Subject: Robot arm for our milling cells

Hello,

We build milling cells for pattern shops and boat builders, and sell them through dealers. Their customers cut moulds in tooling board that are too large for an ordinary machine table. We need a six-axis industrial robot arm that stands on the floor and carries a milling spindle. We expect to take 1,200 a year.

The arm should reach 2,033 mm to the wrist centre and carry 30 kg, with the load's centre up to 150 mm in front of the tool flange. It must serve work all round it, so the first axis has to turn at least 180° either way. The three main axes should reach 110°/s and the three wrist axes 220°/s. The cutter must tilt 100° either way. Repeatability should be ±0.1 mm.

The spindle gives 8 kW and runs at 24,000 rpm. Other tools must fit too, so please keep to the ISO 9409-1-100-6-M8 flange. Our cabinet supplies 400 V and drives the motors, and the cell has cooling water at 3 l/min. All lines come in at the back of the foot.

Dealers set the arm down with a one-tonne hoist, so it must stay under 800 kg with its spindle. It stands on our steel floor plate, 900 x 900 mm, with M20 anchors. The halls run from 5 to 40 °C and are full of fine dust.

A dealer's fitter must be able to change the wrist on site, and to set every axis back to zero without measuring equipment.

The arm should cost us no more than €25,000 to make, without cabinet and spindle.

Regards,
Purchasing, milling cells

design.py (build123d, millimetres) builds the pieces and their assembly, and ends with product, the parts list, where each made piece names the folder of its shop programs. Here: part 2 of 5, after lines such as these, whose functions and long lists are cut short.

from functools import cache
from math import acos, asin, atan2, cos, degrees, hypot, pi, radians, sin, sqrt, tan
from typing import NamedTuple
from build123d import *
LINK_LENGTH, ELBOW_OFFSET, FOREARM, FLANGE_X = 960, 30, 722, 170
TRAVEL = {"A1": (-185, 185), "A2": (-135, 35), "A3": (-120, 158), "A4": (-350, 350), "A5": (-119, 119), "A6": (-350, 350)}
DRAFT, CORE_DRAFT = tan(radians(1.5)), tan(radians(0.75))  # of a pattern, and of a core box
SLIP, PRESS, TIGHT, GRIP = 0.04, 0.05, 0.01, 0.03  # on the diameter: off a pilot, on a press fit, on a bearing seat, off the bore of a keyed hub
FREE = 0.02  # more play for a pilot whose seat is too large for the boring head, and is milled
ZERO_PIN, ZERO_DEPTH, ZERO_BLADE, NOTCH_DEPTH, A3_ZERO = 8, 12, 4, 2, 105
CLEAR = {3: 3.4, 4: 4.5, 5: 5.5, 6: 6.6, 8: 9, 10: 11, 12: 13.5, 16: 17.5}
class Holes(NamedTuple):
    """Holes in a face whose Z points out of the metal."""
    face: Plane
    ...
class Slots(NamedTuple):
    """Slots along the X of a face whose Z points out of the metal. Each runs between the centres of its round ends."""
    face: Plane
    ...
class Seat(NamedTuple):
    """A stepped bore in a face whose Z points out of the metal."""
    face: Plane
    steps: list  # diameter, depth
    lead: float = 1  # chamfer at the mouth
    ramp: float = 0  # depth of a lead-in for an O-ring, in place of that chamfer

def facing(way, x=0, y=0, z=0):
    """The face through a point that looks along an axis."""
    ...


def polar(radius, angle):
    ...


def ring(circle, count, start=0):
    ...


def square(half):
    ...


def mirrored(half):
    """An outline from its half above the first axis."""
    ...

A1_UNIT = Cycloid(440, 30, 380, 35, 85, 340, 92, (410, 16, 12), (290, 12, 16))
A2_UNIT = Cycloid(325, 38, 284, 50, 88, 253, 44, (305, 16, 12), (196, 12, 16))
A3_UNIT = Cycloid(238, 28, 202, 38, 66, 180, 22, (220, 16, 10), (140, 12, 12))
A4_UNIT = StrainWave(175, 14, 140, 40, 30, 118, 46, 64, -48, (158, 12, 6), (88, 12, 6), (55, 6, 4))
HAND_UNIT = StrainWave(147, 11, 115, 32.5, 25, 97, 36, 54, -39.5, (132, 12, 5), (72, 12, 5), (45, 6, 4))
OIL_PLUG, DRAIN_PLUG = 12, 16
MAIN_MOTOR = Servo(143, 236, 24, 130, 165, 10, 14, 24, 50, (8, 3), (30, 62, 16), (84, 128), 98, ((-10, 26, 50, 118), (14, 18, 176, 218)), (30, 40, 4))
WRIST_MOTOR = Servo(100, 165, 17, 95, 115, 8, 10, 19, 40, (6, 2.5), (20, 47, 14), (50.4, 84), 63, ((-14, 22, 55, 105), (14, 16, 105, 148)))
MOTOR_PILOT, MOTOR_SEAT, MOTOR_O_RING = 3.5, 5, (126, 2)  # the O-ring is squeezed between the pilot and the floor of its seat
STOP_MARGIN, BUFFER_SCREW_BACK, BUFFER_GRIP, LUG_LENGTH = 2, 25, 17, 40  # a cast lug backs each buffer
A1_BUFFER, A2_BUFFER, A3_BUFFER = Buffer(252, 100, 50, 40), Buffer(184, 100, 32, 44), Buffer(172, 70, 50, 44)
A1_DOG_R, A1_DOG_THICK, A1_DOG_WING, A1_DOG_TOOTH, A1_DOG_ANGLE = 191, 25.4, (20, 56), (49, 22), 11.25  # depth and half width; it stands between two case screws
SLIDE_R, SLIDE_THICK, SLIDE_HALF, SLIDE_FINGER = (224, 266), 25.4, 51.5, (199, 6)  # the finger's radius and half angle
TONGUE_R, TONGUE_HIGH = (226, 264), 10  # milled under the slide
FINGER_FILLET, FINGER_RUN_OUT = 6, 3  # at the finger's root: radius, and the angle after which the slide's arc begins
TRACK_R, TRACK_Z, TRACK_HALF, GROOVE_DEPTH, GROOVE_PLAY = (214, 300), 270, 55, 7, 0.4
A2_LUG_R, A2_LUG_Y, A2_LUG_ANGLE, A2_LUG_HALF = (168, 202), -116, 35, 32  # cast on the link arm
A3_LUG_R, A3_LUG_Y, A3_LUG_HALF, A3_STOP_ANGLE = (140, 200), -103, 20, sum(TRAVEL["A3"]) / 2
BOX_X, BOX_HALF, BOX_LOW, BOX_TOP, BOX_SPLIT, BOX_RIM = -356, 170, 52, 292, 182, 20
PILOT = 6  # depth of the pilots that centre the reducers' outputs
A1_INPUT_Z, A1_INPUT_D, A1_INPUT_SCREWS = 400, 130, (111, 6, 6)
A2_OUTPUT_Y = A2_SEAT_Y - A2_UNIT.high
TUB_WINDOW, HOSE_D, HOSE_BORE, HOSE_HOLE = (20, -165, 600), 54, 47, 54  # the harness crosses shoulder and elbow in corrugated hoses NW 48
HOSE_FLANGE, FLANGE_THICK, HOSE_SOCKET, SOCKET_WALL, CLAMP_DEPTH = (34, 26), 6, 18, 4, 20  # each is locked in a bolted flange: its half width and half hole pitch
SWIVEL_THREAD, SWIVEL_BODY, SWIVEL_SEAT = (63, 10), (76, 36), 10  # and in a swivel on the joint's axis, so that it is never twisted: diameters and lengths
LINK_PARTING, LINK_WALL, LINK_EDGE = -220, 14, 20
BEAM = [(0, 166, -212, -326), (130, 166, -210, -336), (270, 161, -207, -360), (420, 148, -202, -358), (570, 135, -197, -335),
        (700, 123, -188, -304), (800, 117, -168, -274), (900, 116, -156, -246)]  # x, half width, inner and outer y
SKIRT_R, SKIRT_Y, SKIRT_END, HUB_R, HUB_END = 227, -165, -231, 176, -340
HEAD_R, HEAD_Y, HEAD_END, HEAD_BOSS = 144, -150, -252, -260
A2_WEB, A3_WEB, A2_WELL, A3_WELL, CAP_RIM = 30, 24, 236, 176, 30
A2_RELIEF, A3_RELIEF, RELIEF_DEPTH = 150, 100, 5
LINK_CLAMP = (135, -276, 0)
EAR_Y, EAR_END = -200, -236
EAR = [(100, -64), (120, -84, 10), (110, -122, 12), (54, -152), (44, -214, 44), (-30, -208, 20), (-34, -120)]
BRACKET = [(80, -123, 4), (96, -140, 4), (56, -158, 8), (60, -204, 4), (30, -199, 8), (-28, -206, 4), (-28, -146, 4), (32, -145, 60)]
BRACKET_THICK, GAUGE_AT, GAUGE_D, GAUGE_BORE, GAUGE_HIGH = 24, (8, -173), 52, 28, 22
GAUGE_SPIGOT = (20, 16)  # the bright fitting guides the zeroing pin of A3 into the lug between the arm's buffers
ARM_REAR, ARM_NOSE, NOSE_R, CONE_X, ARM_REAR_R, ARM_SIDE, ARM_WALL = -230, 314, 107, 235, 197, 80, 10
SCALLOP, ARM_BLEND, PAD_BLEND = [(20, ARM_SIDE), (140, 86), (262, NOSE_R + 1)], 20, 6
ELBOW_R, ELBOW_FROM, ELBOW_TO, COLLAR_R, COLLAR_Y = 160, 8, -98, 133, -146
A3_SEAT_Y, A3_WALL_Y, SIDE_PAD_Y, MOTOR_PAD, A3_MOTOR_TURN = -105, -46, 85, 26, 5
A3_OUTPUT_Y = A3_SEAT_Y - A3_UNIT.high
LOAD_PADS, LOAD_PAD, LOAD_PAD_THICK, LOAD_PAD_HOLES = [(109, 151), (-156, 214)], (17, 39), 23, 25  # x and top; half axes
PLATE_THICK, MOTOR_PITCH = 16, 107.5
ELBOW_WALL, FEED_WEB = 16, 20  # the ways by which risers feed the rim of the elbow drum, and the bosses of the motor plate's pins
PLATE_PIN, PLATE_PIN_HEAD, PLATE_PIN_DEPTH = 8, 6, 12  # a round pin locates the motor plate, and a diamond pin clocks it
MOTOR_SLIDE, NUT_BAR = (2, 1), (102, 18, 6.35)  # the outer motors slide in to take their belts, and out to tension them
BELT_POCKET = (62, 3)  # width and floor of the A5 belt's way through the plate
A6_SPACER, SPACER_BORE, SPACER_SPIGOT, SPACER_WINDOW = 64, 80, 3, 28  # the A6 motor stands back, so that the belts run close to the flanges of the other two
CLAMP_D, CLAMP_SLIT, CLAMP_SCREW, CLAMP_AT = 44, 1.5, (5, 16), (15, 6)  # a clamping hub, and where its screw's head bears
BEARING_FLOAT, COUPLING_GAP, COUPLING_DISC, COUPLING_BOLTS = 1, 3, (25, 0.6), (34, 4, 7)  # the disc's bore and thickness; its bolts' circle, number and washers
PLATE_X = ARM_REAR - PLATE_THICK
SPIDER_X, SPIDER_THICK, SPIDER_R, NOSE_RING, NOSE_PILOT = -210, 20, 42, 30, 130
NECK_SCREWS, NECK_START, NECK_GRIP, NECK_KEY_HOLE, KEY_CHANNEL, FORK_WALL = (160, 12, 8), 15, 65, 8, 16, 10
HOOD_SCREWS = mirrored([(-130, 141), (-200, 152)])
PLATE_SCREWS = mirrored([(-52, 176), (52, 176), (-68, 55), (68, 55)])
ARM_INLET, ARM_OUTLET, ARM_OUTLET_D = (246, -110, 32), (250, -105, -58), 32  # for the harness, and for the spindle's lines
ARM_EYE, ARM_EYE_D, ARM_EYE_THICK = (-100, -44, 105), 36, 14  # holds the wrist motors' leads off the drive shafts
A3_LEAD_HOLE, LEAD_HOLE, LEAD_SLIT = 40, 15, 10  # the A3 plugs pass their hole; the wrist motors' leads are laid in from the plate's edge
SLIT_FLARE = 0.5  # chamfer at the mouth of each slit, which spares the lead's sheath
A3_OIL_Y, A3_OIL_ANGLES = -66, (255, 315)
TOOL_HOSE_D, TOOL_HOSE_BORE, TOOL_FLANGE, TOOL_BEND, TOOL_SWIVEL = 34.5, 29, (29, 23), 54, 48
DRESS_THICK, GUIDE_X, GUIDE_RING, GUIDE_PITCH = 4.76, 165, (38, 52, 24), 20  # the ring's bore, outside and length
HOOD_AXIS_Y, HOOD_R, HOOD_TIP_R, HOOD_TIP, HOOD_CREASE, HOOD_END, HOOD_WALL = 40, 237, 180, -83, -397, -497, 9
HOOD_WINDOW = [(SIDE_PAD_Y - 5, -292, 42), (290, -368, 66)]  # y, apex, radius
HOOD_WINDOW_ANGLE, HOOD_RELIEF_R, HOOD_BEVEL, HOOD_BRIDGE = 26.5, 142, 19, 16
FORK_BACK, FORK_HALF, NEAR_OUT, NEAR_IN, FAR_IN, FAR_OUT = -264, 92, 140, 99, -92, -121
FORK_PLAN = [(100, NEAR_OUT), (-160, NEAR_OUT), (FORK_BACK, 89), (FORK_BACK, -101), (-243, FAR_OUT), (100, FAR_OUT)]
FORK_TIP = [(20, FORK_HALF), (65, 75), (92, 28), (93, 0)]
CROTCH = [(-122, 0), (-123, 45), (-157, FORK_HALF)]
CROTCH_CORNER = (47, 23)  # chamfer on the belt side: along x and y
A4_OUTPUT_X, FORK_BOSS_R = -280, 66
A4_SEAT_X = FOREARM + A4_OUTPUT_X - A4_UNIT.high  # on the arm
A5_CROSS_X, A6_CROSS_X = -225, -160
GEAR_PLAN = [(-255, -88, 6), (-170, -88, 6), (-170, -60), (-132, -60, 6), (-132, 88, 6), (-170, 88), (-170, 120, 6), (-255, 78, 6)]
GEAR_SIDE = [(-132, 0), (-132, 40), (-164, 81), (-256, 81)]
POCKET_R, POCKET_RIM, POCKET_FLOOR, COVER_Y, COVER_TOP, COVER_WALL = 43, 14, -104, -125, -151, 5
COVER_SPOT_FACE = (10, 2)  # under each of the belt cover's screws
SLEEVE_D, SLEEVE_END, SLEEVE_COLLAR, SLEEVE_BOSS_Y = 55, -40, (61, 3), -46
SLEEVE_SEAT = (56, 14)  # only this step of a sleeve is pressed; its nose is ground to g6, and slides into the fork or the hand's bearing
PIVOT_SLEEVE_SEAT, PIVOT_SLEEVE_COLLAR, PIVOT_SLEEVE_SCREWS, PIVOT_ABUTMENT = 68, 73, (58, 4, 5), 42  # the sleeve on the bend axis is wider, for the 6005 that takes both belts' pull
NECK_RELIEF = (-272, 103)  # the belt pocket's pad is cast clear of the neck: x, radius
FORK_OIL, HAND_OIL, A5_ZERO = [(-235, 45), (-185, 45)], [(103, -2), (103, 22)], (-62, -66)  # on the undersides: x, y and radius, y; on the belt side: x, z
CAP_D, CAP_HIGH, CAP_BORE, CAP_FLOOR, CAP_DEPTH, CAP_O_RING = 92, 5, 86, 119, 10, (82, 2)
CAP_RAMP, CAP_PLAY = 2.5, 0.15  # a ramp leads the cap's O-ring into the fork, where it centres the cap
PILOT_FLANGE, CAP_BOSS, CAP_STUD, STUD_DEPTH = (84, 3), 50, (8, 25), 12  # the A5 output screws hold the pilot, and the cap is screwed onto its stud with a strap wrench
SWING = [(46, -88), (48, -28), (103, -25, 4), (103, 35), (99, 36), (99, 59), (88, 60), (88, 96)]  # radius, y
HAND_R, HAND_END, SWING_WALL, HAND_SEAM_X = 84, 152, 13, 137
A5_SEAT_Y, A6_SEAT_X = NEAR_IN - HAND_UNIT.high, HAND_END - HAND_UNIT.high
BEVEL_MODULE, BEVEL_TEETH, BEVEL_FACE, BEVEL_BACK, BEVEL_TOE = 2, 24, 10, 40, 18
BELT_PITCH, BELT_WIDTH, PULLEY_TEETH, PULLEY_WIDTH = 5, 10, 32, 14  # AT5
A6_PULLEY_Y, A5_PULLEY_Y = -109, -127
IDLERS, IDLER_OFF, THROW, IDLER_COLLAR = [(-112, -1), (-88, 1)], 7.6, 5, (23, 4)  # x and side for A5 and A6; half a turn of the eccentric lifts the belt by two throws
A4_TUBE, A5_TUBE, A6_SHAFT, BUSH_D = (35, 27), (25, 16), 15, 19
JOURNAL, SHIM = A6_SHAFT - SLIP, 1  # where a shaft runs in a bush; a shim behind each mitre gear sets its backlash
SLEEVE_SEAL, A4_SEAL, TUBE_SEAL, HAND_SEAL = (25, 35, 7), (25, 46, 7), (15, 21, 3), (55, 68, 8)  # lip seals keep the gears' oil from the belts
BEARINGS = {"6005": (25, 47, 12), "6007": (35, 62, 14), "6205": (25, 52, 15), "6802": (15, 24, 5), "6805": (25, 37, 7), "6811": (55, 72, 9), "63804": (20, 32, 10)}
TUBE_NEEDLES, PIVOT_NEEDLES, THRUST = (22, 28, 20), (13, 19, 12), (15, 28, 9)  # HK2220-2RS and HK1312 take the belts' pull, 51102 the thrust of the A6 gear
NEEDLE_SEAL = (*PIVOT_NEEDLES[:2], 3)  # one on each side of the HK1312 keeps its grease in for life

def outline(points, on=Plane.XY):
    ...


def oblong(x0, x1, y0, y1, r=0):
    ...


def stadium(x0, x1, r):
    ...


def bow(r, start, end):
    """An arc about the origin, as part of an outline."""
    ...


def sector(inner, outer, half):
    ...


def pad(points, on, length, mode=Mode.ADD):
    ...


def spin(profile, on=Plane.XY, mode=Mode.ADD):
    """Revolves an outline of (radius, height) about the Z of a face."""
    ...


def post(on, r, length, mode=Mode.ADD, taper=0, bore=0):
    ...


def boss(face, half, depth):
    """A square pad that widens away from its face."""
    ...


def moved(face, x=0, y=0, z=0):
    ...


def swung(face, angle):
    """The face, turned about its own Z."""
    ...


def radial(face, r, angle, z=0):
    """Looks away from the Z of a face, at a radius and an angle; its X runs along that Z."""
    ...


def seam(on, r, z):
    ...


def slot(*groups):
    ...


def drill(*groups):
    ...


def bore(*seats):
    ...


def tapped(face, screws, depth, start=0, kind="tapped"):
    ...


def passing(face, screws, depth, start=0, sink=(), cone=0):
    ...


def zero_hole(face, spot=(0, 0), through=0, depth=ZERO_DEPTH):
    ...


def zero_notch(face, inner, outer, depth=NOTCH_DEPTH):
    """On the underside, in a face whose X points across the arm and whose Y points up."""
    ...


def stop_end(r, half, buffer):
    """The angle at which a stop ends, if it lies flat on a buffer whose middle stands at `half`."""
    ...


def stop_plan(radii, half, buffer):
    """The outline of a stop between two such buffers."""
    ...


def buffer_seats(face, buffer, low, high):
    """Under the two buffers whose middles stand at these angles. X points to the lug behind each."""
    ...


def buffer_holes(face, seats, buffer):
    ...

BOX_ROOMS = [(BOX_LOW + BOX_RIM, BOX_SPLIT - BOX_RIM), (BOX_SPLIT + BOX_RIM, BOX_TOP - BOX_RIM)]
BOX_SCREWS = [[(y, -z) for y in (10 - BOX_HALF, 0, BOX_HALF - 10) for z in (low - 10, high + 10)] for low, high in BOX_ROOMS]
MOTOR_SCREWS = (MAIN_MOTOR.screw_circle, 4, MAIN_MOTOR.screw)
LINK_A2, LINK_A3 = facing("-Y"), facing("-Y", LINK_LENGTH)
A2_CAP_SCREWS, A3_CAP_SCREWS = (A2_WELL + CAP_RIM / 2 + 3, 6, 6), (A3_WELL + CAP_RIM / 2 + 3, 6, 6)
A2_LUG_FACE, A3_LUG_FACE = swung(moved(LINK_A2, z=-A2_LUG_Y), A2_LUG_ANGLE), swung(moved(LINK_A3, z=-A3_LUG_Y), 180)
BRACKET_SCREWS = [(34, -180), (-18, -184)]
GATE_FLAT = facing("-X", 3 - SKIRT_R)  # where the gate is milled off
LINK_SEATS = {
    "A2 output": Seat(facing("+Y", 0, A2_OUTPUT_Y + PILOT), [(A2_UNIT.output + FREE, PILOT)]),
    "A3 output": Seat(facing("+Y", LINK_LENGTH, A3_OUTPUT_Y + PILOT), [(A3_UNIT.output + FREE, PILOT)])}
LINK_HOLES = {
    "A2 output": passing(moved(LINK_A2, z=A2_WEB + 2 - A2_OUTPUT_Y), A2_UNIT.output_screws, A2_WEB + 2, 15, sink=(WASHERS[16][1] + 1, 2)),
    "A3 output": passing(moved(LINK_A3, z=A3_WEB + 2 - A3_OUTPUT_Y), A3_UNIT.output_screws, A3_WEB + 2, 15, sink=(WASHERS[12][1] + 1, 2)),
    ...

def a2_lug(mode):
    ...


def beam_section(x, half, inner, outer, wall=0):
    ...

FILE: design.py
@cache
def link_outside():
    parting = -LINK_PARTING
    slim = lambda r, y: r - DRAFT * abs(y - LINK_PARTING)
    with BuildPart() as body:
        loft([beam_section(*row) for row in BEAM])
        spin([(0, -SKIRT_Y), (slim(SKIRT_R, SKIRT_Y), -SKIRT_Y, 3), (SKIRT_R, parting), (slim(SKIRT_R, SKIRT_END), -SKIRT_END, 3), (HUB_R + 16, -SKIRT_END + 2),
              (HUB_R, -HUB_END, 34), (0, -HUB_END)], LINK_A2)
        spin([(0, -HEAD_Y), (slim(HEAD_R, HEAD_Y), -HEAD_Y, 3), (HEAD_R, parting), (slim(HEAD_R, HEAD_END), -HEAD_END, 12), (A3_WELL / 2 + 22, -HEAD_END),
              (A3_WELL / 2 + 20, -HEAD_BOSS), (0, -HEAD_BOSS)], LINK_A3)
        for end in (EAR_Y, EAR_END):
            extrude(outline(EAR, moved(LINK_A3, z=parting)), amount=abs(end - LINK_PARTING), dir=(0, end - LINK_PARTING, 0), taper=1.5)
        extrude(outline(stop_plan(A3_LUG_R, A3_LUG_HALF, A3_BUFFER), A3_LUG_FACE), amount=A3_LUG_Y - EAR_Y, dir=(0, -1, 0), taper=-1.2)
        a2_lug(Mode.ADD)
        split(bisect_by=GATE_FLAT, keep=Keep.BOTTOM)
    return body.part


@cache
def link_rooms():
    """The hollow from hub to hub, and the recesses for the two reducers."""
    a2, a3 = A2_WEB + 2 - A2_OUTPUT_Y, A3_WEB + 2 - A3_OUTPUT_Y
    with BuildPart() as room:
        loft([beam_section(*row, LINK_WALL) for row in BEAM])
        post(moved(LINK_A2, z=150), SKIRT_R - 4, a2 - 150 + 1, Mode.SUBTRACT)
        post(moved(LINK_A3, z=100), HEAD_R - 6, a3 - 100 + 1, Mode.SUBTRACT)
        post(moved(LINK_A2, z=-HUB_END), A2_WELL / 2 + 22, -20, Mode.SUBTRACT)
        pad(oblong(A3_LUG_R[0] - 30, A3_LUG_R[1] + 20, -50, 50, 20), swung(moved(LINK_A3, z=100), 180), a3 - 100 + 4, Mode.SUBTRACT)  # the wall is thicker under the lug
        spin([(0, a2), (HUB_R - 8, a2, 8), (HUB_R - 18, -HUB_END - 18, 20), (A2_WELL / 2, -HUB_END - 18), (A2_WELL / 2, -HUB_END), (0, -HUB_END)], LINK_A2)
        spin([(0, a3), (HEAD_R - 16, a3, 8), (HEAD_R - 16, -HEAD_END - 18, 8), (A3_WELL / 2, -HEAD_END - 18), (A3_WELL / 2, -HEAD_BOSS), (0, -HEAD_BOSS)], LINK_A3)
        pad(oblong(LINK_CLAMP[0], LINK_CLAMP[0] + CLAMP_DEPTH, -HOSE_HOLE / 2 - 12, HOSE_HOLE / 2 + 12, 4), LINK_A2, -HUB_END, Mode.SUBTRACT)  # a pillar with an eye for the harness
        post(facing("+X", *LINK_CLAMP), HOSE_HOLE / 2, CLAMP_DEPTH)
    with BuildPart() as shoulder:
        seat = -A2_OUTPUT_Y - PILOT
        spin([(0, -SKIRT_Y), (SKIRT_R - 16, -SKIRT_Y), (SKIRT_R - 19, seat + 18, 8), (A2_UNIT.output / 2 + 20, seat + 18, 8), (A2_UNIT.output / 2 + 16, seat), (0, seat)], LINK_A2)
        a2_lug(Mode.SUBTRACT)
        root = outline(sector(A2_LUG_R[1] - 10, SKIRT_R, stop_end(A2_LUG_R[0], A2_LUG_HALF, A2_BUFFER)), moved(A2_LUG_FACE, z=A2_LUG_Y - SKIRT_Y + 3))  # ties the lug to the skirt
        extrude(root, amount=50, dir=(0, -1, 0), taper=-1.5, mode=Mode.SUBTRACT)
        post(moved(LINK_A2, z=seat), A2_RELIEF / 2, PILOT + RELIEF_DEPTH, taper=0.1)
    with BuildPart() as elbow:
        post(moved(LINK_A3, z=-HEAD_Y), HEAD_R - 14, HEAD_Y - A3_OUTPUT_Y - PILOT, taper=0.1)
        spin([(A3_UNIT.output / 2 + 14, -A3_OUTPUT_Y - PILOT), (HEAD_R - 15.5, -A3_OUTPUT_Y - PILOT), (HEAD_R - 20, 10 - A3_OUTPUT_Y), (A3_UNIT.output / 2 + 18, 10 - A3_OUTPUT_Y)], LINK_A3)
        post(moved(LINK_A3, z=-A3_OUTPUT_Y - PILOT), A3_RELIEF / 2, PILOT + RELIEF_DEPTH, taper=0.1)
    return room.part, shoulder.part, elbow.part


def make_link_arm():
    with BuildPart() as link:
        add(link_outside())
        for room in link_rooms():
            add(room, mode=Mode.SUBTRACT)
        bore(*LINK_SEATS.values())
        drill(*LINK_HOLES.values())
    return link.part


# ================================================================ arm
ALONG = facing("+X")
A3_AXIS = facing("-Y", z=-ELBOW_OFFSET)
A3_SEAT, A3_MOTOR_FACE = moved(A3_AXIS, z=-A3_SEAT_Y), facing("+Y", 0, SIDE_PAD_Y, -ELBOW_OFFSET).rotated((0, -A3_MOTOR_TURN, 0))
A3_MOTOR = Plane(A3_MOTOR_FACE.origin, -A3_MOTOR_FACE.x_dir, A3_MOTOR_FACE.z_dir)  # plugs up
A3_PAD = oblong(*[side * (MAIN_MOTOR.square / 2 + 1) for side in (-1, 1, -1, 1)], 4)
A3_STOP, A3_STOP_HALF = swung(moved(A3_AXIS, z=-ELBOW_TO), A3_STOP_ANGLE), 180 + TRAVEL["A3"][0] - A3_STOP_ANGLE - STOP_MARGIN - A3_LUG_HALF
A3_BUFFERS = buffer_seats(A3_STOP, A3_BUFFER, A3_STOP_HALF, -A3_STOP_HALF)
A3_STOP_FLOOR = sector(COLLAR_R - 3, A3_LUG_R[1] + 3, A3_STOP_HALF + 4)
A3_OIL_FACES = [radial(A3_AXIS, ELBOW_R - 1, angle, -A3_OIL_Y) for angle in A3_OIL_ANGLES]
A3_LEADS_X = (MAIN_MOTOR.plugs[0][0] + MAIN_MOTOR.plugs[1][0]) / 2
EYE_FACE = facing("-X", *ARM_EYE)
A3_SEAL = (20, 35, 7)
NOSE_FACE, REAR_FACE = facing("+X", ARM_NOSE), facing("-X", ARM_REAR)
PLATE_PINS = [(0, 183), (0, -183)]
ARM_SEATS = {
    "A3 reducer": Seat(A3_SEAT, [(A3_UNIT.body + FREE, A3_UNIT.depth + 2)]),
    "A3 seal": Seat(moved(A3_AXIS, z=-A3_WALL_Y + 14), [(A3_SEAL[1], A3_SEAL[2]), (A3_SEAL[0] + 4, 14)], 0.5),
    "A3 motor": Seat(A3_MOTOR_FACE, [(MAIN_MOTOR.pilot + FREE, MOTOR_SEAT)]),
    "A3 leads": Seat(moved(A3_MOTOR, A3_LEADS_X, MAIN_MOTOR.plug_y, ARM_SIDE - SIDE_PAD_Y), [(A3_LEAD_HOLE, ARM_WALL + 1)]),
    "inlet": Seat(facing("-Y", *ARM_INLET), [(HOSE_HOLE, 44)]),
    "outlet": Seat(facing("-Y", *ARM_OUTLET), [(ARM_OUTLET_D, 50)]),
    "neck": Seat(NOSE_FACE, [(NOSE_PILOT, NOSE_RING)]),
    "A4 bearing": Seat(facing("-X", SPIDER_X), [(BEARINGS["6007"][1] + SLIP / 2, BEARINGS["6007"][2] + BEARING_FLOAT), (54, SPIDER_THICK)], 0.5)}
ARM_HOLES = {
    "A3 reducer": tapped(A3_SEAT, A3_UNIT.case_screws, 22),
    "A3 motor": tapped(A3_MOTOR_FACE, MOTOR_SCREWS, 19, 45),
    "inlet flange": Holes(ARM_SEATS["inlet"].face, square(HOSE_FLANGE[1]), 5, 12, "tapped"),
    "outlet elbow": Holes(ARM_SEATS["outlet"].face, square(TOOL_FLANGE[1]), 5, 11, "tapped"),
    "zero": zero_hole(swung(moved(A3_AXIS, z=-COLLAR_Y), A3_ZERO), GAUGE_AT),
    "buffers": buffer_holes(A3_STOP, A3_BUFFERS, A3_BUFFER),
    **{f"oil {k}": Holes(face, [(0, 0)], OIL_PLUG, OIL_PLUG + 3, "tapped", drilled=ELBOW_R - A3_UNIT.body / 2 + 12) for k, face in enumerate(A3_OIL_FACES, 1)},
    "neck": tapped(NOSE_FACE, NECK_SCREWS, 18, NECK_START),
    "motor plate": Holes(REAR_FACE, PLATE_SCREWS, 8, 18, "tapped"),
    "plate pins": Holes(REAR_FACE, PLATE_PINS, PLATE_PIN, PLATE_PIN_DEPTH, "reamed"),
    "hood": Holes(facing("-Y", y=-SIDE_PAD_Y), HOOD_SCREWS, CLEAR[10], 2 * SIDE_PAD_Y, sink=(17.5, 6)),
    **{name: Holes(facing("+Z", x, 0, top), [(0, LOAD_PAD_HOLES), (0, -LOAD_PAD_HOLES)], 8, 14, "tapped") for name, (x, top) in zip(("front pad", "rear pad"), LOAD_PADS)}}


def arm_cone(wall=0):
    """The arm's cone, flattened on both sides; with a wall, the room inside it."""
    spin([(0, ARM_REAR), (ARM_REAR_R - wall, ARM_REAR), (NOSE_R - wall, CONE_X, 400), (NOSE_R - wall, ARM_NOSE), (0, ARM_NOSE)], ALONG)
    for side in (-1, 1):
        start, middle, end = [Vector(x, side * (y - wall), -250) for x, y in SCALLOP]
        far = [end, Vector(end.X, side * 250, -250), Vector(-300, side * 250, -250), Vector(-300, start.Y, -250), start]
        extrude(Face(Wire([Edge.make_three_point_arc(start, middle, end), *Wire.make_polygon(far, close=False).edges()])), amount=500, dir=(0, 0, 1), mode=Mode.SUBTRACT)
    sides = [face for face in faces() if face.geom_type in (GeomType.PLANE, GeomType.CYLINDER, GeomType.EXTRUSION) and face.bounding_box().size.Y < ARM_SIDE]
    fillet([edge for face in sides for edge in face.edges() if edge.geom_type != GeomType.LINE], ARM_BLEND - wall)

@cache
def arm_outside():
    with BuildPart() as body:
        arm_cone()
        for x, top in LOAD_PADS:
            loft([Face(Wire.make_ellipse(LOAD_PAD[1] + grow, LOAD_PAD[0] + grow, Plane((x, 0, top - down), (0, 1, 0), (0, 0, 1)))) for down, grow in ((0, 0), (50, 14))])
            fillet(edges(Select.NEW), PAD_BLEND)
        spin([(0, -ELBOW_FROM), (ELBOW_R - 1, -ELBOW_FROM), (ELBOW_R, 0), (ELBOW_R + DRAFT * ELBOW_TO, -ELBOW_TO, 6), (COLLAR_R + 1.5, -ELBOW_TO), (COLLAR_R, -COLLAR_Y, 2), (0, -COLLAR_Y)], A3_AXIS)
        extrude(outline(A3_PAD, A3_MOTOR_FACE), amount=12, dir=(0, -1, 0), taper=-3)
        boss(ARM_SEATS["inlet"].face, HOSE_FLANGE[0], 32)
        boss(ARM_SEATS["outlet"].face, TOOL_FLANGE[0], 50)
        extrude(outline(A3_STOP_FLOOR, A3_STOP), amount=-ELBOW_TO - 20, dir=(0, 1, 0), taper=-2)
        extrude(outline(stop_plan((COLLAR_R - 6, A3_LUG_R[1]), A3_STOP_HALF, A3_BUFFER), A3_STOP), amount=ELBOW_TO - COLLAR_Y, dir=(0, -1, 0), taper=1.2)
        for x, z in HOOD_SCREWS:
            spin([(0, -SIDE_PAD_Y), (13, -SIDE_PAD_Y), (15.5, 0), (13, SIDE_PAD_Y), (0, SIDE_PAD_Y)], facing("-Y", x, 0, z))
    return body.part


@cache
def arm_rooms():
    """The hollow from end to end, and the room of the A3 reducer."""
    with BuildPart() as room:
        arm_cone(ARM_WALL)
        spin([(0, ARM_WALL - ELBOW_FROM), (ELBOW_R - 12, ARM_WALL - ELBOW_FROM, 6), (ELBOW_R - 14, -ELBOW_TO - ELBOW_WALL, 6), (0, -ELBOW_TO - ELBOW_WALL)], A3_AXIS)
        spin([(NOSE_PILOT / 2 - 4, ARM_NOSE), (120, ARM_NOSE), (120, ARM_NOSE - NOSE_RING - 10), (NOSE_PILOT / 2 - 4, ARM_NOSE - NOSE_RING + 2)], ALONG, Mode.SUBTRACT)
        spin([(0, -A3_WALL_Y), (A3_UNIT.body / 2 + 8, -A3_WALL_Y, 8), (COLLAR_R - 12, 76), (COLLAR_R - 11, 120), (0, 120)], A3_AXIS, Mode.SUBTRACT)
        post(facing("+X", SPIDER_X), SPIDER_R, SPIDER_THICK, Mode.SUBTRACT, bore=23)
        for side in (-1, 1):  # the spider's two arms
            pad(oblong(-8, 8, *sorted((side * 30, side * 200))), facing("+X", SPIDER_X + 8), SPIDER_THICK - 8, Mode.SUBTRACT)
        for x, z in HOOD_SCREWS:
            post(facing("-Y", x, 90, z), 13, 180, Mode.SUBTRACT)
            for y in (90, -48):  # webs fill the narrow wedge between boss and wall
                pad(oblong(x - 11, x + 11, *sorted((z, 1.3 * z))), facing("-Y", y=y), 42, Mode.SUBTRACT)
        for spot in PLATE_SCREWS + PLATE_PINS:
            post(moved(REAR_FACE, *spot), 11, -30, Mode.SUBTRACT)
        for x, z in HOOD_SCREWS[1:3]:  # each pin's boss is fed through a web from the hood's boss beside it
            pad(oblong(x - FEED_WEB + 4, x + 4, *sorted((z, 1.3 * z)), 4), facing("-Y", y=FEED_WEB / 2), FEED_WEB, Mode.SUBTRACT)
        pad(A3_STOP_FLOOR, A3_STOP, -24, Mode.SUBTRACT)
        pad(oblong(-74, 74, -74, 74, 14), A3_MOTOR_FACE, -MOTOR_PAD, Mode.SUBTRACT)
        for x, top in LOAD_PADS:
            pad(oblong(-13, 13, -30, 30, 12), facing("-Z", x, 0, top - LOAD_PAD_THICK), 30)
        for face in A3_OIL_FACES:
            post(face, OIL_PLUG + 1, A3_UNIT.body / 2 - ELBOW_R, Mode.SUBTRACT)
        eye = ARM_EYE_D / 2 + 7
        pad([(eye, -eye, eye), (eye, eye, eye), (-2 * eye, eye), (-2 * eye, -eye)], EYE_FACE, -ARM_EYE_THICK, Mode.SUBTRACT)
        post(EYE_FACE, ARM_EYE_D / 2, -ARM_EYE_THICK)
        post(A3_MOTOR_FACE, 45, -40)
        for name, (half, pitch) in (("inlet", HOSE_FLANGE), ("outlet", TOOL_FLANGE)):
            pad(oblong(-half, half, -half, half, 8), ARM_SEATS[name].face, -CLAMP_DEPTH, Mode.SUBTRACT)
        post(ARM_SEATS["inlet"].face, HOSE_HOLE / 2 - 3, -44)
        post(ARM_SEATS["outlet"].face, ARM_OUTLET_D / 2 - 3, -50)
    with BuildPart() as reducer:
        core = A3_UNIT.body / 2 - 4
        spin([(0, 14 - A3_WALL_Y), (core, 14 - A3_WALL_Y, 4), (core, -A3_SEAT_Y), (A3_UNIT.flange / 2 + 3, -A3_SEAT_Y), (A3_UNIT.flange / 2 + 4, -COLLAR_Y), (0, -COLLAR_Y)], A3_AXIS)
    return room.part, reducer.part


def make_arm():
    with BuildPart() as arm:
        add(arm_outside())
        for room in arm_rooms():
            add(room, mode=Mode.SUBTRACT)
        bore(*ARM_SEATS.values())
        drill(*ARM_HOLES.values())
    return arm.part


# ================================================================ hood
HOOD_FACE = facing("-Y", y=SIDE_PAD_Y)
HOOD_HOLES = Holes(HOOD_FACE, HOOD_SCREWS, 10, HOOD_BRIDGE, "tapped through")


def hood_shell(wall=0):
    """The flared shell less its window; with a wall, the room inside it."""
    spin([(0, HOOD_END), (HOOD_R - wall, HOOD_END), (HOOD_R - wall, HOOD_CREASE), (HOOD_TIP_R - wall, HOOD_TIP), (0, HOOD_TIP)], facing("+X", y=HOOD_AXIS_Y))
    start, end, lean = HOOD_END + wall + 1, HOOD_TIP - wall - 1, DRAFT * HOOD_R
    pad([(start, SIDE_PAD_Y), (end, SIDE_PAD_Y), (end - lean, SIDE_PAD_Y + HOOD_R), (start + lean, SIDE_PAD_Y + HOOD_R)], Plane.XY.offset(-300), 600, Mode.INTERSECT)
    sections, spread = [], radians(HOOD_WINDOW_ANGLE)
    for y, apex, r in HOOD_WINDOW:
        point = apex + r - (r + wall) / sin(spread)
        sections.append(outline([(point, 0, r + wall), (0, -point * tan(spread)), (0, point * tan(spread))], facing("-Y", y=y)))
    loft(sections, mode=Mode.SUBTRACT)
    flare = faces().filter_by(GeomType.CONE).sort_by(SortBy.AREA)[-1]
    chamfer([edge for edge in flare.edges() if edge.geom_type not in (GeomType.CIRCLE, GeomType.LINE) and edge.center().Y > SIDE_PAD_Y + 1], HOOD_BEVEL - 0.6 * wall)


@cache
def hood_outside():
    with BuildPart() as body:
        hood_shell()
    return body.part


@cache
def hood_room():
    with BuildPart() as room:
        hood_shell(HOOD_WALL)
        for x, z in HOOD_SCREWS:  # a bridge across the leg for each screw
            pad(oblong(x - 11, x + 11, *sorted((z / 3, 2 * z))), HOOD_FACE, -HOOD_BRIDGE, Mode.SUBTRACT)
        with BuildPart():  # the arch that clears the wrist motors
            add(hood_outside())
            post(facing("-X", PLATE_X + 14), HOOD_RELIEF_R, 300, Mode.INTERSECT)
    return room.part


def make_hood():
    with BuildPart() as hood:
        add(hood_outside())
        add(hood_room(), mode=Mode.SUBTRACT)
        drill(HOOD_HOLES)
    return hood.part


# ================================================================ fork
FORK_FAR, COVER_FACE = facing("-Y", y=POCKET_FLOOR), facing("-Y", y=COVER_Y)
COVER_SCREWS = mirrored([(x, POCKET_R + POCKET_RIM / 2) for x in (A5_CROSS_X, A5_CROSS_X / 2, 0)]) + [(A5_CROSS_X - POCKET_R - POCKET_RIM / 2, 0), (POCKET_R + POCKET_RIM / 2, 0)]
RETAINER_SCREWS = mirrored([(x, 35) for x in ((A5_CROSS_X + A6_CROSS_X) / 2, A6_CROSS_X + 35, -34)])
IDLER_SCREWS = [(x, side * (IDLER_OFF + THROW)) for x, side in IDLERS]
SLEEVE_XS = (A5_CROSS_X, A6_CROSS_X, 0)
SLEEVE_BORE = [(SLEEVE_SEAT[0] - GRIP, SLEEVE_SEAT[1] + 2 - SLEEVE_COLLAR[1]), (SLEEVE_D, SLEEVE_BOSS_Y - POCKET_FLOOR - SLEEVE_COLLAR[1])]
FORK_WALL_X, A6_TIP_X, FORK_PORT_X = -257, -137, -120
FORK_SEATS = {
    "A4 output": Seat(facing("-X", A4_OUTPUT_X - 3), [(A4_UNIT.output + FREE, 3), (BEARINGS["6205"][1] - 2 * TIGHT, 30)], 0.5),
    "A6 shaft tip": Seat(facing("-X", A6_TIP_X), [(BEARINGS["6802"][1] + SLIP / 2, BEARINGS["6802"][2]), (20, 7)], 0.5),  # the bearing comes on its shaft, and slides in
    **{f"collar {k}": Seat(moved(FORK_FAR, x), [((SLEEVE_COLLAR[0] if x else PIVOT_SLEEVE_COLLAR) + 1.5, SLEEVE_COLLAR[1])], 0) for k, x in enumerate(SLEEVE_XS, 1)},
    **{f"sleeve {k}": Seat(moved(FORK_FAR, x, 0, -SLEEVE_COLLAR[1]), SLEEVE_BORE if x else [(PIVOT_SLEEVE_SEAT - GRIP, SLEEVE_BORE[0][1])], 0.5) for k, x in enumerate(SLEEVE_XS, 1)},
    "cap": Seat(facing("+Y", y=NEAR_OUT), [(CAP_BORE, NEAR_OUT - CAP_FLOOR), (HAND_UNIT.bore, NEAR_OUT - NEAR_IN)], 0, CAP_RAMP)}
FORK_HOLES = {
    "A4 output": Holes(facing("+X", FORK_PORT_X), [(y, z) for y, z in ring(*A4_UNIT.output_screws[:2], 15) if y > SLEEVE_END],  # two of the twelve lie behind the sleeves, and stay free
                       CLEAR[A4_UNIT.output_screws[2]], FORK_PORT_X - A4_OUTPUT_X, sink=(13, FORK_PORT_X - FORK_WALL_X)),
    "A5 output": passing(facing("+Y", y=CAP_FLOOR), HAND_UNIT.output_screws, CAP_FLOOR - NEAR_IN),
    "cover": Holes(COVER_FACE, COVER_SCREWS, 5, 12, "tapped"),
    "retainer": Holes(FORK_FAR, RETAINER_SCREWS, 4, 7, "tapped"),
    "idlers": Holes(FORK_FAR, IDLER_SCREWS, 5, 12, "tapped"),
    "oil": Holes(facing("-Z", z=-FORK_HALF), [(x, -y) for x, y in FORK_OIL], OIL_PLUG, FORK_HALF - GEAR_SIDE[-1][1], "tapped through"),
    "A5 zero": zero_hole(facing("-Y", y=FAR_OUT), A5_ZERO, FAR_IN - FAR_OUT)}
FORK_NOTCH = Slots(swung(facing("-X", FORK_BACK), 90), FORK_HALF - 8, FORK_HALF + 3, ZERO_BLADE, NOTCH_DEPTH + 2)


def key_channel(wall=0):
    """The way of a key to the neck's screws; with a wall, the rib that it leaves in the gear room."""
    y, z = polar(NECK_SCREWS[0] / 2, 270 - NECK_START)
    half, lean = KEY_CHANNEL / 2 + wall, 2
    pad([(y - half, z + half, half - 2), (y + half, z + half, half - 2), (y + half + lean, -FORK_HALF - 10), (y - half - lean, -FORK_HALF - 10)], facing("+X", FORK_BACK - 1), -FORK_BACK, Mode.SUBTRACT)


def drafted(plan, half):
    """A prism that slims to both sides of the parting, z = 0."""
    for way in (-1, 1):
        extrude(outline(plan), amount=half, dir=(0, 0, way), taper=1.2)


@cache
def fork_outside():
    across = facing("-Y", y=200)
    with BuildPart() as slot:
        run, rise = CROTCH_CORNER
        for way in (-1, 1):
            loft([outline([(150, NEAR_IN + 2 + lean), (x, NEAR_IN + 2 + lean), (x, FAR_IN + rise - lean), (x + run, FAR_IN - lean), (150, FAR_IN - lean)], Plane.XY.offset(way * z))
                  for x, z in CROTCH for lean in [z * tan(radians(1.2))]], ruled=True)
    with BuildPart() as body:
        drafted(FORK_PLAN, FORK_HALF)
        pad(mirrored([(-300, 100), (FORK_TIP[0][0] - 17.5, 100), *FORK_TIP[1:]]), across, 400, Mode.INTERSECT)
        add(slot.part, mode=Mode.SUBTRACT)
        pad(stadium(A5_CROSS_X, 0, POCKET_R + POCKET_RIM), COVER_FACE, COVER_Y - POCKET_FLOOR - 6)
        post(facing("-X", NECK_RELIEF[0]), NECK_RELIEF[1], 20, Mode.SUBTRACT)
        post(facing("-X", FORK_BACK + 4), FORK_BOSS_R, FORK_BACK + 7 - A4_OUTPUT_X)
        post(facing("+Y", y=NEAR_IN), HAND_UNIT.output / 2 + 2, 8)
        key_channel()
    return body.part


@cache
def fork_room():
    """The gear room, which opens to the back and to the belt pocket."""
    with BuildPart() as room:
        pad(GEAR_PLAN, Plane.XY.offset(-100), 200)
        pad(mirrored(GEAR_SIDE), facing("-Y", y=200), 400, Mode.INTERSECT)
        pad(stadium(A5_CROSS_X, A6_CROSS_X, SLEEVE_D / 2 + 14), facing("-Y", y=SLEEVE_BOSS_Y), 60, Mode.SUBTRACT)
        post(facing("+X", A6_TIP_X), 17, 10, Mode.SUBTRACT)
        key_channel(FORK_WALL)
        post(facing("-X", -250), BEARINGS["6205"][1] / 2 - 3, 33)
        pad(stadium(A5_CROSS_X, 0, POCKET_R), FORK_FAR, POCKET_FLOOR - COVER_Y)
        for x in SLEEVE_XS:
            post(moved(FORK_FAR, x), SLEEVE_D / 2 - 3, -64 if x else -14)
    return room.part


def make_fork():
    with BuildPart() as fork:
        add(fork_outside())
        add(fork_room(), mode=Mode.SUBTRACT)
        bore(*FORK_SEATS.values())
        drill(*FORK_HOLES.values())
        slot(FORK_NOTCH)
    return fork.part


# ================================================================ swing housing
A5_SEAT, A6_SEAT = facing("+Y", y=A5_SEAT_Y), facing("+X", A6_SEAT_X)
SWING_SEATS = {
    "A5 unit": Seat(facing("+Y", y=SWING[-1][1]), [(HAND_UNIT.flange + 2, SWING[-1][1] - A5_SEAT_Y), (HAND_UNIT.body + FREE, SWING[-1][1] - 46)]),
    "A6 unit": Seat(facing("+X", HAND_END), [(HAND_UNIT.flange + 2, HAND_UNIT.high), (HAND_UNIT.body + FREE, HAND_END - 92)]),
    "bearing": Seat(facing("-Y", y=SWING[0][1]), [(BEARINGS["6811"][1] - TIGHT, BEARINGS["6811"][2]), (HAND_SEAL[1], BEARINGS["6811"][2] + HAND_SEAL[2] + 1)], 0.5)}
SWING_HOLES = {
    "A5 unit": tapped(A5_SEAT, HAND_UNIT.case_screws, 11),
    "A6 unit": tapped(A6_SEAT, HAND_UNIT.case_screws, 11),
    **{f"oil {k}": Holes(facing("-Z", 0, y, -r), [(0, 0)], OIL_PLUG, SWING_WALL + 3, "tapped through") for k, (r, y) in enumerate(HAND_OIL, 1)},
    "A5 zero": zero_hole(facing("-Y", y=SWING[1][1]), A5_ZERO, depth=9)}
HAND_NOTCH = zero_notch(facing("+X", HAND_END), HAND_UNIT.flange / 2 - 2, HAND_R + 3)


@cache
def swing_outside():
    with BuildPart() as body:
        spin([(0, SWING[0][1]), *SWING, (0, SWING[-1][1])], facing("+Y"))
        spin([(0, -HAND_R + 10), (HAND_R, -HAND_R + 10, HAND_R - 10), (HAND_R, HAND_END), (0, HAND_END)], ALONG)
        seam(ALONG, HAND_R, HAND_SEAM_X)
    return body.part


@cache
def swing_room():
    core = HAND_UNIT.body / 2 - 3
    with BuildPart() as room:
        spin([(0, SWING[0][1]), (31, SWING[0][1]), (32, -14), (88, -14, 8), (89, 46, 8), (core, 54), (core, SWING[-1][1]), (0, SWING[-1][1])], facing("+Y"))
        with BuildPart():
            inner = HAND_R - SWING_WALL
            spin([(0, 10 - inner), (inner, 10 - inner, inner - 10), (inner, 98, 6), (core, 106), (core, HAND_END), (0, HAND_END)], ALONG)
            pad(oblong(-100, 76, 50, 100), Plane.XY.offset(-100), 200, Mode.SUBTRACT)
            post(SWING_SEATS["bearing"].face, HAND_SEAL[1] / 2 + 8, -23, Mode.SUBTRACT)
    return room.part


def make_swing_housing():
    with BuildPart() as housing:
        add(swing_outside())
        add(swing_room(), mode=Mode.SUBTRACT)
        bore(*SWING_SEATS.values())
        drill(*SWING_HOLES.values())
        slot(HAND_NOTCH)
    return housing.part


# ================================================================ covers and plates
RUBBER, GASKET, SHEET = 1, 0.8, 3.04  # a gasket as cut and as its screws squeeze it; the steel sheet is 11 gauge
COVER_RIM, COVER_SEAT = 7, facing("+Y", y=COVER_Y - GASKET)
COVER_HOLES = Holes(moved(COVER_FACE, z=GASKET + COVER_RIM), COVER_SCREWS, CLEAR[5], COVER_RIM, sink=COVER_SPOT_FACE)


@cache
def belt_cover_shapes():
    dish = lambda r, y: outline(stadium(A5_CROSS_X, 0, r), facing("-Y", y=y))
    with BuildPart() as body:
        extrude(outline(stadium(A5_CROSS_X, 0, POCKET_R + POCKET_RIM), moved(COVER_FACE, z=GASKET)), amount=COVER_RIM, dir=(0, -1, 0), taper=2)
        loft([dish(POCKET_R + 1, COVER_Y - GASKET - COVER_RIM), dish(POCKET_R - 4, COVER_TOP)])
    with BuildPart() as room:
        loft([dish(POCKET_R - 2, COVER_Y - GASKET), dish(POCKET_R - 8, COVER_TOP + COVER_WALL)])
    return body.part, room.part


def make_belt_cover():
    with BuildPart() as cover:
        add(belt_cover_shapes()[0])
        add(belt_cover_shapes()[1], mode=Mode.SUBTRACT)
        drill(COVER_HOLES)
    return cover.part


BOARD, BOARD_THICK, BOARD_HOLES = (270, 60), 1.6, [(x, y) for x in (-130, 0, 130) for y in (-25, 25)]
RESOLVER_PLUGS, DATA_PLUG, PLUG_ROW = (-110, -80, -50, 50, 80, 110), -24, -14
LID_HIGH, LID_WALL, LID_BOSS = 24, 5, 6
LID = (BOX_HALF, (BOX_TOP - BOX_SPLIT) / 2)
LID_EDGE = oblong(-LID[0], LID[0], -LID[1], LID[1], 4)
LID_HOLES = {"screws": Holes(Plane.XY.offset(LID_HIGH), [(x, y) for x in (10 - LID[0], 0, LID[0] - 10) for y in (10 - LID[1], LID[1] - 10)], CLEAR[6], LID_HIGH, sink=(11, 7)),
             "board": Holes(facing("-Z", z=LID_HIGH - LID_WALL - LID_BOSS), BOARD_HOLES, 3, 7, "tapped")}


@cache
def board_cover_shapes():
    with BuildPart() as body:
        extrude(outline(LID_EDGE), amount=LID_HIGH, dir=(0, 0, 1), taper=1.5)
    with BuildPart() as room:
        extrude(outline(oblong(BOX_RIM - LID[0], LID[0] - BOX_RIM, BOX_RIM - LID[1], LID[1] - BOX_RIM, 8)), amount=LID_HIGH - LID_WALL, dir=(0, 0, 1), taper=2)
        for spot in BOARD_HOLES:
            post(moved(LID_HOLES["board"].face, *spot), 4, -LID_BOSS, Mode.SUBTRACT, taper=-0.1)
    return body.part, room.part


def make_board_cover():
    with BuildPart() as cover:
        add(board_cover_shapes()[0])
        add(board_cover_shapes()[1], mode=Mode.SUBTRACT)
        drill(*LID_HOLES.values())
    return cover.part


def make_resolver_board():
    with BuildPart() as board:
        pad(oblong(-BOARD[0] / 2, BOARD[0] / 2, -BOARD[1] / 2, BOARD[1] / 2), Plane.XY, BOARD_THICK)
        drill(Holes(Plane.XY.offset(BOARD_THICK), BOARD_HOLES, 3.2, BOARD_THICK))
    return board.part


class Flat(NamedTuple):
    """A piece cut from sheet."""
    thick: float
    edge: list
    holes: list  # x, y, diameter
    windows: list = []


def cut_flat(flat):
    pad(flat.edge, Plane.XY, flat.thick)
    for x, y, d in flat.holes:
        post(facing("+Z", x, y), d / 2, flat.thick, Mode.SUBTRACT)
    for window in flat.windows:
        pad(window, Plane.XY, flat.thick, Mode.SUBTRACT)


def sized(spots, d):
    return [(x, y, d) for x, y in spots]


PANEL_HALF = (BOX_SPLIT - BOX_LOW) / 2
POWER_CUT, POWER_SCREWS = (112, 36), mirrored([(-65, 16), (65, 16)])  # size 24 bulkhead housing
SPINDLE_SOCKET, SOCKET_HOLE, EARTH_AT = (112, -12), 40, (-115, 32)  # M40 receptacle, 400 V
DATA_SOCKET, COOLANT_PORTS, SMALL_HOLE = (-115, 0), [(100, 32), (132, 32)], 16  # M12 receptacle, 24 V, which takes no M40 plug; couplings for the spindle's coolant
MOTOR_SCREW_PITCH = WRIST_MOTOR.screw_circle / sqrt(2)
SLIDE_ENDS = [stop_end(r, SLIDE_HALF, A1_BUFFER) for r in SLIDE_R]
FINGER_ROOT = (*polar(SLIDE_R[0] / cos(radians(FINGER_RUN_OUT)), SLIDE_FINGER[1]), FINGER_FILLET)
GUIDE_HOLES = Holes(Plane.XY.offset(FLANGE_THICK), [(GUIDE_X - GUIDE_RING[2] / 2 - 8 - k * GUIDE_PITCH, -12) for k in (0, 1)], CLEAR[5], FLANGE_THICK)
FLATS = {
    "connector plate": Flat(SHEET, oblong(-BOX_HALF, BOX_HALF, -PANEL_HALF, PANEL_HALF - 0.5, 4),
                            sized([(x, y) for x in (10 - BOX_HALF, 0, BOX_HALF - 10) for y in (10 - PANEL_HALF, PANEL_HALF - 10)], CLEAR[6])
                            + sized(POWER_SCREWS, CLEAR[4]) + sized([SPINDLE_SOCKET], SOCKET_HOLE + 0.3) + sized([DATA_SOCKET, *COOLANT_PORTS], SMALL_HOLE + 0.3) + sized([EARTH_AT], CLEAR[8]),
                            [oblong(-POWER_CUT[0] / 2, POWER_CUT[0] / 2, -POWER_CUT[1] / 2, POWER_CUT[1] / 2, 3)]),
    "shoulder cap": Flat(SHEET, stadium(0, 0, A2_CAP_SCREWS[0] / 2 + 10), sized(ring(*A2_CAP_SCREWS[:2], 30), CLEAR[6]) + [(0, 0, SWIVEL_THREAD[0] + 0.3)]),
    "elbow cap": Flat(SHEET, stadium(0, 0, A3_CAP_SCREWS[0] / 2 + 10), sized(ring(*A3_CAP_SCREWS[:2], 30), CLEAR[6]) + [(0, 0, SWIVEL_THREAD[0] + 0.3)]),
    "A1 dog": Flat(A1_DOG_THICK, mirrored([(0, A1_DOG_WING[1]), (-A1_DOG_WING[0], A1_DOG_WING[1]), (-A1_DOG_WING[0], A1_DOG_TOOTH[1], 3), (-A1_DOG_TOOTH[0], A1_DOG_TOOTH[1])]), []),
    "A1 slide": Flat(SLIDE_THICK, bow(SLIDE_R[1], -SLIDE_ENDS[1], SLIDE_ENDS[1])
                     + mirrored(bow(SLIDE_R[0], SLIDE_ENDS[0], SLIDE_FINGER[1] + FINGER_RUN_OUT)[:2] + [FINGER_ROOT, polar(*SLIDE_FINGER)]), []),
    "nut bar": Flat(NUT_BAR[2], oblong(-NUT_BAR[0] / 2, NUT_BAR[0] / 2, -NUT_BAR[1] / 2, NUT_BAR[1] / 2, 3), []),
    "dress bracket": Flat(DRESS_THICK, oblong(-TOOL_FLANGE[0], GUIDE_X + GUIDE_RING[2] / 2, -TOOL_FLANGE[0], TOOL_FLANGE[0], 6),
                          sized(square(TOOL_FLANGE[1]), CLEAR[5]) + [(0, 0, ARM_OUTLET_D + 5)] + sized(GUIDE_HOLES.spots, CLEAR[5])),
    "retainer": Flat(SHEET, stadium(A5_CROSS_X, 0, POCKET_R - 2), sized(RETAINER_SCREWS, CLEAR[4]) + sized(IDLER_SCREWS, CLEAR[5]) + [(x, 0, 34 if x else PIVOT_ABUTMENT) for x in SLEEVE_XS]),
    "gasket": Flat(RUBBER, stadium(A5_CROSS_X, 0, POCKET_R + POCKET_RIM), sized(COVER_SCREWS, CLEAR[5]), [stadium(A5_CROSS_X, 0, POCKET_R)]),
    "box gasket": Flat(RUBBER, oblong(-BOX_HALF, BOX_HALF, -BOX_TOP, -BOX_LOW, 4), sized(BOX_SCREWS[0] + BOX_SCREWS[1], CLEAR[6]),
                       [oblong(BOX_RIM - BOX_HALF, BOX_HALF - BOX_RIM, -high, -low, 12) for low, high in BOX_ROOMS])}


def make_connector_plate():
    with BuildPart() as plate:
        cut_flat(FLATS["connector plate"])
    return plate.part


def make_shoulder_cap():
    with BuildPart() as cap:
        cut_flat(FLATS["shoulder cap"])
    return cap.part


def make_elbow_cap():
    with BuildPart() as cap:
        cut_flat(FLATS["elbow cap"])
    return cap.part


A1_DOG_SCREW = polar(A1_UNIT.case_screws[0] / 2, A1_DOG_ANGLE)
A1_DOG_HOLES = Holes(facing("-X", -A1_DOG_WING[0]), [(side * A1_DOG_SCREW[1], A1_DOG_R - A1_DOG_SCREW[0]) for side in (-1, 1)], CLEAR[A1_UNIT.case_screws[2]], A1_DOG_WING[0])
NUT_BAR_HOLES = Holes(Plane.XY.offset(NUT_BAR[2]), [(side * MOTOR_SCREW_PITCH / 2, 0) for side in (-1, 1)], WRIST_MOTOR.screw, NUT_BAR[2], "tapped through")


def make_a1_dog():
    with BuildPart() as dog:
        cut_flat(FLATS["A1 dog"])
        drill(A1_DOG_HOLES)
    return dog.part


def make_a1_slide():
    with BuildPart() as slide:
        cut_flat(FLATS["A1 slide"])
        post(Plane.XY, TONGUE_R[0], TONGUE_HIGH, Mode.SUBTRACT)
        post(Plane.XY, TRACK_R[1], TONGUE_HIGH, Mode.SUBTRACT, bore=TONGUE_R[1])
    return slide.part


def make_nut_bar():
    with BuildPart() as bar:
        cut_flat(FLATS["nut bar"])
        drill(NUT_BAR_HOLES)
    return bar.part


def make_dress_bracket():
    with BuildPart() as bracket:
        cut_flat(FLATS["dress bracket"])
    return bracket.part


def make_retainer():
    with BuildPart() as plate:
        cut_flat(FLATS["retainer"])
    return plate.part


def make_gasket():
    with BuildPart() as gasket:
        cut_flat(FLATS["gasket"])
    return gasket.part


def make_box_gasket():
    with BuildPart() as gasket:
        cut_flat(FLATS["box gasket"])
    return gasket.part


PLATE_TOP = Plane.XY.offset(PLATE_THICK)
PLATE_ARC = asin((ARM_SIDE - ARM_BLEND) / (ARM_REAR_R - ARM_BLEND))
PLATE_CORNER = (ARM_REAR_R - ARM_SIDE * sin(PLATE_ARC)) / cos(PLATE_ARC)
PLATE_EDGE = mirrored([(-ARM_SIDE, PLATE_CORNER, ARM_BLEND), (0, ARM_REAR_R / cos(PLATE_ARC), ARM_REAR_R), (ARM_SIDE, PLATE_CORNER, ARM_BLEND)])
WRIST_MOTORS = [moved(PLATE_TOP, 0, y).rotated((0, 0, 90)) for y in (-MOTOR_PITCH, 0, MOTOR_PITCH)]  # A4, A6, A5
BELT_MOTORS = [swung(moved(PLATE_TOP, 0, side * MOTOR_PITCH), side * 90) for side in (-1, 1)]  # X points the way that tightens the belt
PLATE_SEAT = Seat(PLATE_TOP, [(WRIST_MOTOR.pilot, PLATE_THICK)], 0.5)
WRIST_SCREWS = ring(WRIST_MOTOR.screw_circle, 4, 45)
LEAD_SPOTS = [tuple(face.from_local_coords((plug[0], WRIST_MOTOR.plug_y)))[:2] for face in WRIST_MOTORS for plug in WRIST_MOTOR.plugs]

PLATE_HOLES = {
    "A6 motor": Holes(PLATE_TOP, WRIST_SCREWS, WRIST_MOTOR.screw, PLATE_THICK, "tapped through"),
    "leads": Holes(PLATE_TOP, LEAD_SPOTS, LEAD_HOLE, PLATE_THICK),
    "screws": Holes(PLATE_TOP, PLATE_SCREWS, CLEAR[8], PLATE_THICK),
    "round pin": Holes(PLATE_TOP, PLATE_PINS[:1], PLATE_PIN, PLATE_THICK, "reamed through"),
    "diamond pin": Holes(PLATE_TOP, PLATE_PINS[1:], PLATE_PIN_HEAD, PLATE_THICK, "reamed through")}
PILOT_SLOTS = [Slots(face, -MOTOR_SLIDE[0], MOTOR_SLIDE[1], WRIST_MOTOR.pilot + 0.1, PLATE_THICK) for face in BELT_MOTORS]
SCREW_SLOTS = [Slots(face, -MOTOR_SLIDE[0], MOTOR_SLIDE[1], CLEAR[WRIST_MOTOR.screw], PLATE_THICK, WRIST_SCREWS) for face in BELT_MOTORS]
LEAD_SLITS = Slots(PLATE_TOP, WRIST_MOTOR.plug_y - ARM_SIDE - 1, 0, LEAD_SLIT, PLATE_THICK, LEAD_SPOTS)
SLIT_MOUTH, SLIT_MOUTHS = ring(2 * LEAD_SLIT, 4), [moved(PLATE_TOP, SLIT_FLARE - ARM_SIDE - LEAD_SLIT / 2, y) for x, y in LEAD_SPOTS]
BELT_WAY = Slots(swung(facing("-Z"), -90), WRIST_MOTOR.pilot / 4, MOTOR_PITCH - WRIST_MOTOR.pilot / 4, BELT_POCKET[0], PLATE_THICK - BELT_POCKET[1])


def make_motor_plate():
    with BuildPart() as plate:
        pad(PLATE_EDGE, Plane.XY, PLATE_THICK)
        bore(PLATE_SEAT)
        drill(*PLATE_HOLES.values())
        slot(*PILOT_SLOTS, *SCREW_SLOTS, LEAD_SLITS, BELT_WAY)
        for mouth in SLIT_MOUTHS:
            pad(SLIT_MOUTH, mouth, -PLATE_THICK, Mode.SUBTRACT)
    return plate.part


MOTOR_TIP_X = PLATE_X - A6_SPACER + WRIST_MOTOR.shaft_length
COUPLING_X = MOTOR_TIP_X + 0.5  # its middle
SPACER_TOP, SPACER_EDGE = Plane.XY.offset(A6_SPACER), oblong(*[side * WRIST_MOTOR.square / 2 for side in (-1, 1, -1, 1)], 4)
SPACER_SEATS = {"motor": Seat(SPACER_TOP, [(WRIST_MOTOR.pilot, MOTOR_SEAT), (SPACER_BORE, A6_SPACER + SPACER_SPIGOT)], 0.5),
                "window": Seat(facing("+X", WRIST_MOTOR.square / 2, -CLAMP_AT[0], SPACER_WINDOW / 2 + 4), [(SPACER_WINDOW, WRIST_MOTOR.square / 4)], 0.5)}  # for the screw that clamps the A6 shaft
SPACER_HOLES, SPACER_PILOT = Holes(SPACER_TOP, WRIST_SCREWS, CLEAR[WRIST_MOTOR.screw], A6_SPACER), WRIST_MOTOR.pilot - SLIP - FREE


def make_motor_spacer():
    with BuildPart() as spacer:
        pad(SPACER_EDGE, Plane.XY, A6_SPACER)
        post(Plane.XY, SPACER_PILOT / 2, -SPACER_SPIGOT)
        bore(*SPACER_SEATS.values())
        drill(SPACER_HOLES)
    return spacer.part


BRACKET_HOLES = Holes(Plane.XY.offset(BRACKET_THICK), BRACKET_SCREWS, 6, 13, "tapped")
BRACKET_SEAT = Seat(facing("-Z", *GAUGE_AT), [(GAUGE_SPIGOT[0], BRACKET_THICK)], 0.5)


def make_gauge_bracket():
    with BuildPart() as bracket:
        pad(BRACKET, Plane.XY, BRACKET_THICK)
        bore(BRACKET_SEAT)
        drill(BRACKET_HOLES)
    return bracket.part


# ================================================================ turned pieces
A4_INPUT_X, A5_INPUT_Y, A6_INPUT_X = A4_SEAT_X + A4_UNIT.input_z, A5_SEAT_Y + HAND_UNIT.input_z, A6_SEAT_X + HAND_UNIT.input_z
HUB_DISC, CIRCLIPS = 6, {12: (11.5, 1.1, 1), 15: (14.3, 1.1, 1), 25: (23.9, 1.3, 1.2), 35: (33, 1.6, 1.5)}  # DIN 471: groove, its width, ring
A5_BEVEL_X, A6_BEVEL_X = FOREARM + A5_CROSS_X, FOREARM + A6_CROSS_X  # on the arm
BUSH_LENGTH, A5_HUB_Y, PILOT_Y = 12, A5_INPUT_Y + 18, CAP_FLOOR + PILOT_FLANGE[1]
GEAR_Z, WHEEL_WEB = A1_INPUT_Z - 3, 13
THRUST_X = A5_BEVEL_X - BEVEL_TOE + SLIP
BUSH_Z = BEVEL_TOE + TUBE_SEAL[2]  # from the apex of a tube's gear; the seal lies before the bush
BUSH_SETBACK, BUSH_WAY = 70, BUSH_D + 0.1  # the A5 tube's bush slides that much further in to its seat, and keeps the A6 shaft from whirling
A5_BUSH_SEAT = Seat(facing("+Z", z=A5_BEVEL_X - BUSH_Z), [(BUSH_WAY, BUSH_SETBACK), (BUSH_D, BUSH_SETBACK + BUSH_LENGTH), (BUSH_D - 0.5, BUSH_SETBACK + BUSH_LENGTH + 1)], 0)
A6_GEAR_X, A5_BEARING_X = A6_BEVEL_X - BEVEL_BACK, FOREARM + A4_OUTPUT_X  # on the arm; each is pressed home against a circlip
A4_BEARING_X, A4_HUB_X = SPIDER_X + BEARINGS["6007"][2], A4_INPUT_X - 24  # likewise
CAP_GROOVE = (CAP_BORE - 1.6 * CAP_O_RING[1], NEAR_OUT - 7, 2.65)
SLEEVE_LENGTH = SLEEVE_END - POCKET_FLOOR
CROSS_CLIP_Z = BEVEL_BACK + BEARINGS["6805"][2] + SHIM  # a cross shaft's gear and nose bearing are pressed home against a shim and a circlip, which spares the balls
SEAL_SETBACK, END_PLAY = 5, 0.3  # behind the nose bearing: to the seal, and to the floor of the bearing's seat
SLEEVE_SEAL_Z = SLEEVE_LENGTH - BEARINGS["6805"][2] - SLEEVE_SEAL[2] - SEAL_SETBACK
ECCENTRIC_HIGH, IDLER_LIFT = IDLER_COLLAR[1] + BEARINGS["63804"][2], A6_PULLEY_Y - A5_PULLEY_Y
PIVOT_NEEDLES_Z = PULLEY_WIDTH - A6_PULLEY_Y + 3 - NEEDLE_SEAL[2] - PIVOT_NEEDLES[2]


def clip_groove(d, z, way=1):
    """For a circlip that lies above that height, or below it."""
    return [(CIRCLIPS[d][0], z - (way < 0) * CIRCLIPS[d][1], CIRCLIPS[d][1])]
